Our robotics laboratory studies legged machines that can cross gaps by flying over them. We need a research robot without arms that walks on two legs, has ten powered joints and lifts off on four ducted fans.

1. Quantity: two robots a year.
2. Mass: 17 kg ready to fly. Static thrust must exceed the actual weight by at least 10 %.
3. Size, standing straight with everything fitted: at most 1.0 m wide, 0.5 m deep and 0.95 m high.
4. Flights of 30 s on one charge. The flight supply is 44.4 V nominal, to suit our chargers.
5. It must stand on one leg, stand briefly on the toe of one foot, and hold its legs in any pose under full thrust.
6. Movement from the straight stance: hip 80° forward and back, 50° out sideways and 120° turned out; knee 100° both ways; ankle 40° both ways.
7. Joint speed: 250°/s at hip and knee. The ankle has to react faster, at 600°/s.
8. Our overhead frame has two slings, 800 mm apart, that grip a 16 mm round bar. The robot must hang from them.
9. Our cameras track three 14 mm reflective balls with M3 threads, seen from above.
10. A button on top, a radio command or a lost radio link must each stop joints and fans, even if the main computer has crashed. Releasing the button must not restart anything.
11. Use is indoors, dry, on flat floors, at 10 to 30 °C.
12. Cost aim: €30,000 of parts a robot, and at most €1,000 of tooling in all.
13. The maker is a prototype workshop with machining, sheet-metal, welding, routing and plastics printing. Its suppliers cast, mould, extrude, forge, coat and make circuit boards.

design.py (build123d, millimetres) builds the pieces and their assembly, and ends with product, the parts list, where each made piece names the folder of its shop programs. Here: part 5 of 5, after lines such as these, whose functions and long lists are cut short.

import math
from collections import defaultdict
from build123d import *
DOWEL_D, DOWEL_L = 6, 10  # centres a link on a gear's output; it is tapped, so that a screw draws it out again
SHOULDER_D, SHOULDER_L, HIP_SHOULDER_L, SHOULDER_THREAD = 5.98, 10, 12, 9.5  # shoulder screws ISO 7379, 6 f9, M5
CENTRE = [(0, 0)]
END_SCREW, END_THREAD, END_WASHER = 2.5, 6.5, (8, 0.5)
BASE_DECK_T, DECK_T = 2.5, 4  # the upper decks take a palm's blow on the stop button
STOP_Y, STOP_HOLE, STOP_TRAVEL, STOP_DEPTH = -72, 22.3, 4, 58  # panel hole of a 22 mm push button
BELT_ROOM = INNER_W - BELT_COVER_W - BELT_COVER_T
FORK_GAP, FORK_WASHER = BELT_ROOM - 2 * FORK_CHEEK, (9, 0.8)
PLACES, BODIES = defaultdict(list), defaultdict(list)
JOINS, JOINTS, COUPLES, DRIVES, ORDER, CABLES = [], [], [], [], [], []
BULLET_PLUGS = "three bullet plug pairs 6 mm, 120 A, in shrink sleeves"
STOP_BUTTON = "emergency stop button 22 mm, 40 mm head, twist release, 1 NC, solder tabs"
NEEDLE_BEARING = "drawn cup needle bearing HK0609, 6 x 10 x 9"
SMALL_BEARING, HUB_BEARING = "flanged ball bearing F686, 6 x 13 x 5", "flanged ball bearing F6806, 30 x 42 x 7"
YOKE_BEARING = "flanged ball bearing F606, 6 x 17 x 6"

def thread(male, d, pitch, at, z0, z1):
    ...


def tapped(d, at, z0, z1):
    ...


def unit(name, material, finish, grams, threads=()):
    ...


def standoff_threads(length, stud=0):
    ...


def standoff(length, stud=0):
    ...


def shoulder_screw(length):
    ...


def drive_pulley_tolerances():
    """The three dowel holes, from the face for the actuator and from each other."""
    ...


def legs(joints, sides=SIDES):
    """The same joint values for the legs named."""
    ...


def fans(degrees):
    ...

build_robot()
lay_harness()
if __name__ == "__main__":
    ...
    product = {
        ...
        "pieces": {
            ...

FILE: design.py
            "Stop button body": unit(STOP_BUTTON, "PA6", "#e9b528 plastic", 14, [thread(True, 22, 1.5, (0, 0), -0.5, -13)]),
            "Stop button head": unit(STOP_BUTTON, "PA6", "#d9445a plastic", 14),
            "Stop button nut": unit(STOP_BUTTON, "PA6", "black plastic", 4, [thread(False, 22, 1.5, (0, 0), -DECK_T, -DECK_T - 6)]),
            "Stop button contacts": unit(STOP_BUTTON, "PA6", "#8f5648 plastic", 20),
            "Marker": unit("reflective motion-capture marker 14 mm on an M3 base", "PA6", "#b4b4b4 plastic", 2, tapped(3, CENTRE, 0, 6.5)),
            "Safety tube": unit("carbon-fibre tube 16 x 12 x 900", "carbon fibre", "#3c3e40 plastic", 123),
            "Clamp collar": unit("one-piece clamp collar 16 x 34 x 8, D-cut, with its M3 screw", "aluminium", "black paint", 15),
            "XT60 plug": unit("XT60 plug pair, 60 A", "PA6", "#e9a93a plastic", 7),
            "XT90 plug": unit("XT90 plug pair, 90 A", "PA6", "#e9a93a plastic", 15),
            "Waist bullet plugs": unit(BULLET_PLUGS, "brass", "#2f55a8 plastic", 12),
            "Foot bullet plugs": unit(BULLET_PLUGS, "brass", "black plastic", 12),
            "Flanged bearing outer ring": unit(SMALL_BEARING, "bearing steel", "steel", 2.2),
            "Flanged bearing inner ring": unit(SMALL_BEARING, "bearing steel", "steel", 0.9),
            "Yoke bearing outer ring": unit(YOKE_BEARING, "bearing steel", "steel", 4.3),
            "Yoke bearing inner ring": unit(YOKE_BEARING, "bearing steel", "steel", 2.2),
            "Hub bearing outer ring": unit(HUB_BEARING, "bearing steel", "steel", 17),
            "Hub bearing inner ring": unit(HUB_BEARING, "bearing steel", "steel", 10),
            "Thrust bearing": unit("needle thrust bearing AXK2035 with two AS washers, 20 x 35 x 4", "bearing steel", "steel", 15),
            "Needle bearing cup": unit(NEEDLE_BEARING, "case-hardened sheet steel", "bright steel", 1.38),
            "Needle bearing needles": unit(NEEDLE_BEARING, "bearing steel 100Cr6", "bright steel", 1.12),
            "Shoulder screw 6x10": shoulder_screw(SHOULDER_L),
            "Shoulder screw 6x12": shoulder_screw(HIP_SHOULDER_L),
            "Drive sleeve": unit("steel spacer sleeve 6 x 4.2 x 12", "steel", "steel", 1.4),
            "Knee sleeve": unit("steel spacer sleeve 7 x 4.2 x 5", "steel", "steel", 1),
            "Washer screw M2.5x6": unit("socket cap screw M2.5 x 6 with captive washer 8 x 0.5", "steel", "blackened steel", 0.6, [thread(True, END_SCREW, 0.45, (0, 0), 0, -5.5)]),
            "Washer screw M3x8": unit("socket cap screw M3 x 8 with captive washer 9 x 0.8", "steel", "blackened steel", 1.2, [thread(True, 3, 0.5, (0, 0), 0, -7.2)]),
            "Washer screw M3x14": unit("socket cap screw M3 x 14 with captive washer 9 x 0.8", "steel", "blackened steel", 1.5, [thread(True, 3, 0.5, (0, 0), 0, -13.2)]),
            "Washer screw M3x25": unit("socket cap screw M3 x 25 with captive washer 6 x 0.5", "steel", "blackened steel", 1.7, [thread(True, 3, 0.5, (0, 0), -6.5, -24.5)]),
            "Countersunk screw M3x10": {"bought": "ISO10642 M3x10"},
            "Lock nut M3": {"bought": "ISO10511 M3"},
            "Insert M2": {"bought": "INSERT M2x4"},
            "Roller post": unit("round standoff M3 x 25, female-female, 6 across, hardened steel", "steel", "steel", 4.4, standoff_threads(BELT_ROOM)),
            "Fork post": unit("round standoff M3 x 20, female-female, 6 across, hardened steel", "steel", "steel", 3.3, standoff_threads(FORK_GAP)),
            "Dowel 6x10": unit("dowel pin 6 h8 x 10 with M4 pulling thread", "steel", "steel", 1.6, tapped(4, CENTRE, DOWEL_L, DOWEL_L - 6)),
            "Dowel 4x8": {"bought": "ISO2338 4x8"},
            "Dowel 4x10": {"bought": "ISO2338 4x10"},
            "Dowel 4x16": unit("dowel pin 4 h8 x 16, ISO 2338", "steel", "steel", 1.6),
            "Dowel 5x30": {"bought": "ISO2338 5x30"},
            "Nut M3": {"bought": "ISO4032 M3"},
            "Nut M4": {"bought": "ISO4032 M4"},
            "Insert M3": {"bought": "INSERT M3x4"},
            "Insert M4": {"bought": "INSERT M4x6"},
            "Button screw M3x6": {"bought": "ISO7380 M3x6"},
            "Button screw M3x8": {"bought": "ISO7380 M3x8"},
            "Button screw M3x10": {"bought": "ISO7380 M3x10"},
            "Button screw M3x20": {"bought": "ISO7380 M3x20"},
            "Button screw M4x10": {"bought": "ISO7380 M4x10"},
            "Button screw M4x12": {"bought": "ISO7380 M4x12"},
            "Cap screw M2x8": {"bought": "ISO4762 M2x8", "finish": "blackened steel"},
            "Cap screw M3x10": {"bought": "ISO4762 M3x10", "finish": "blackened steel"},
            "Cap screw M3x12": {"bought": "ISO4762 M3x12", "finish": "blackened steel"},
            "Cap screw M3x16": {"bought": "ISO4762 M3x16", "finish": "blackened steel"},
            "Cap screw M3x20": {"bought": "ISO4762 M3x20", "finish": "blackened steel"},
            "Cap screw M3x35": {"bought": "ISO4762 M3x35", "finish": "blackened steel"},
            "Cap screw M4x12": {"bought": "ISO4762 M4x12", "finish": "blackened steel"},
            "Cap screw M4x14": {"bought": "ISO4762 M4x14", "finish": "blackened steel"},
            "Cap screw M4x16": {"bought": "ISO4762 M4x16", "finish": "blackened steel"},
            "Cap screw M4x20": {"bought": "ISO4762 M4x20", "finish": "blackened steel"},
            "Standoff M3x10": standoff(10),
            "Standoff M3x20": standoff(20),
            "Standoff M3x40": standoff(40),
            "Standoff M3x50": standoff(50),
            "Standoff M3x55": standoff(55),
            "Stud standoff M3x6": standoff(6, 6),
            "Stud standoff M3x12": standoff(12, 6),
            "Stud standoff M3x40": standoff(40, 6),
            "Tapping screw 2.2x6.5": {"bought": "TAPPING 2.2x6.5"},
            "Tapping screw 2.2x9.5": {"bought": "TAPPING 2.2x9.5"},
            "Tapping screw 2.2x13": {"bought": "TAPPING 2.2x13"},
            "Tapping screw 2.9x9.5": {"bought": "TAPPING 2.9x9.5"},
            "Tapping screw 2.9x13": {"bought": "TAPPING 2.9x13"},
            "Tapping screw 2.9x16": {"bought": "TAPPING 2.9x16"},
            "Tapping screw 2.9x19": {"bought": "TAPPING 2.9x19"},
        },
        "bodies": BODIES,
        "joins": JOINS,
        "joints": JOINTS,
        "couples": COUPLES,
        "drives": DRIVES,
        "stops": [{"joint": "stop", "at": STOP_TRAVEL, "between": ["Stop button head-1", "Stop button body-1"]}],
        "balances": True,  # no joint has a brake: it is hung by the safety tube before the power is cut
        # 22.2 V: joint pack (97 A, twice that in bursts) - XT90, 6 mm2 - power board; for each leg a 70 A relay, a 60 A fuse and 4 mm2 with XT60 - two drivers, ankle actuator,
        #   cooling fan: 4 x 8.2 + 12 = 45 A with all five drives at rated load, 65 A at their peaks. The thigh's driver runs the pitch and knee motors, the shank's the roll
        #   and yaw motors (14 A each at 30 N m); they cut out at 20 V to spare the pack.
        #   Braking current goes back into the pack: it lifts the rail to 26.2 V at most, which these drivers and the 28 V suppressors bear.
        # 3.3 V and 5 V, from each driver's own regulators, at its signal plugs: two encoders (3.3 V, 15 mA each) and two or three home switches (5 V, 10 mA each).
        #   A switch's three cores are 5 V, ground, and its open collector, which the driver's input pulls up to 3.3 V. The joints are homed after every stop.
        # 22.2 V, 0.3 A, on a fuse of its own straight from the pack: stop board and controller; this gives 5 V to inertial unit and receiver, CAN to drivers and actuators,
        #   and the four throttles. The receiver brings commands and the motion-capture position, and takes telemetry away.
        # Stop circuit, without firmware: stop button, and the receiver's "alive" output, hold a latching relay that only the receiver's "arm" output sets. It charges
        #   the drivers, and 0.3 s later pulls in both leg relays and the two relays that carry the four throttle lines. The button, the remote kill or a lost link drops them all:
        #   the ten joints lose their supply, and each speed controller's input is tied to ground, which switches its bridge off. The reset is monitored: "arm" sets the latch only as it
        #   closes, after it has been open for half a second with the button out and the link alive. So neither releasing the button nor a link that returns restarts anything.
        # 44.4 V, 90 A, four times: a cage pack, or a shank's two packs in series - XT90, 125 A fuse - speed controller (120 A) - three 6 mm2 leads with bullet plugs - fan.
        #   The packs are flown from full (50.4 V); with fans wound for 55 N, 30 s at full thrust (112 A) takes 0.93 of their 2.2 A h.
        "cables": CABLES,
        "order": ORDER,
        "show": [
            {"move": legs({"hip pitch": 40, "knee": 55, "ankle": 15, "hip roll": 12}, ["right"]), "seconds": 0.7},
            {"move": legs({"hip pitch": 0, "knee": 0, "ankle": 0, "hip roll": 0}, ["right"]), "seconds": 0.7},
            {"move": legs({"hip pitch": 40, "knee": 55, "ankle": 15, "hip roll": 12}, ["left"]), "seconds": 0.7},
            {"move": {**legs({"hip pitch": 0, "knee": 0, "ankle": 0, "hip roll": 0}, ["left"]), **fans(360)}, "seconds": 0.7},
            {"move": {**legs({"hip pitch": 30, "knee": 55, "ankle": 25}), **fans(1440)}, "seconds": 0.8},
            {"move": {**legs({"hip roll": 15, "hip yaw": 25, "ankle": -20}), **fans(2880)}, "seconds": 0.9},
            {"move": {**legs({"hip roll": 0, "hip yaw": 0, "ankle": 25}), **fans(4320)}, "seconds": 0.9},
            {"move": {**legs({"hip pitch": 0, "knee": 0, "ankle": 0}), **fans(5040)}, "seconds": 0.8},
        ],
        "tolerances": {"Drive pulley": drive_pulley_tolerances(), "together": [["Ankle hub", "Foot pulley"], ["Ankle hub", "Inner arch"]]},
        "spec": {"grams": 17000, "volts": 44.4},
    }
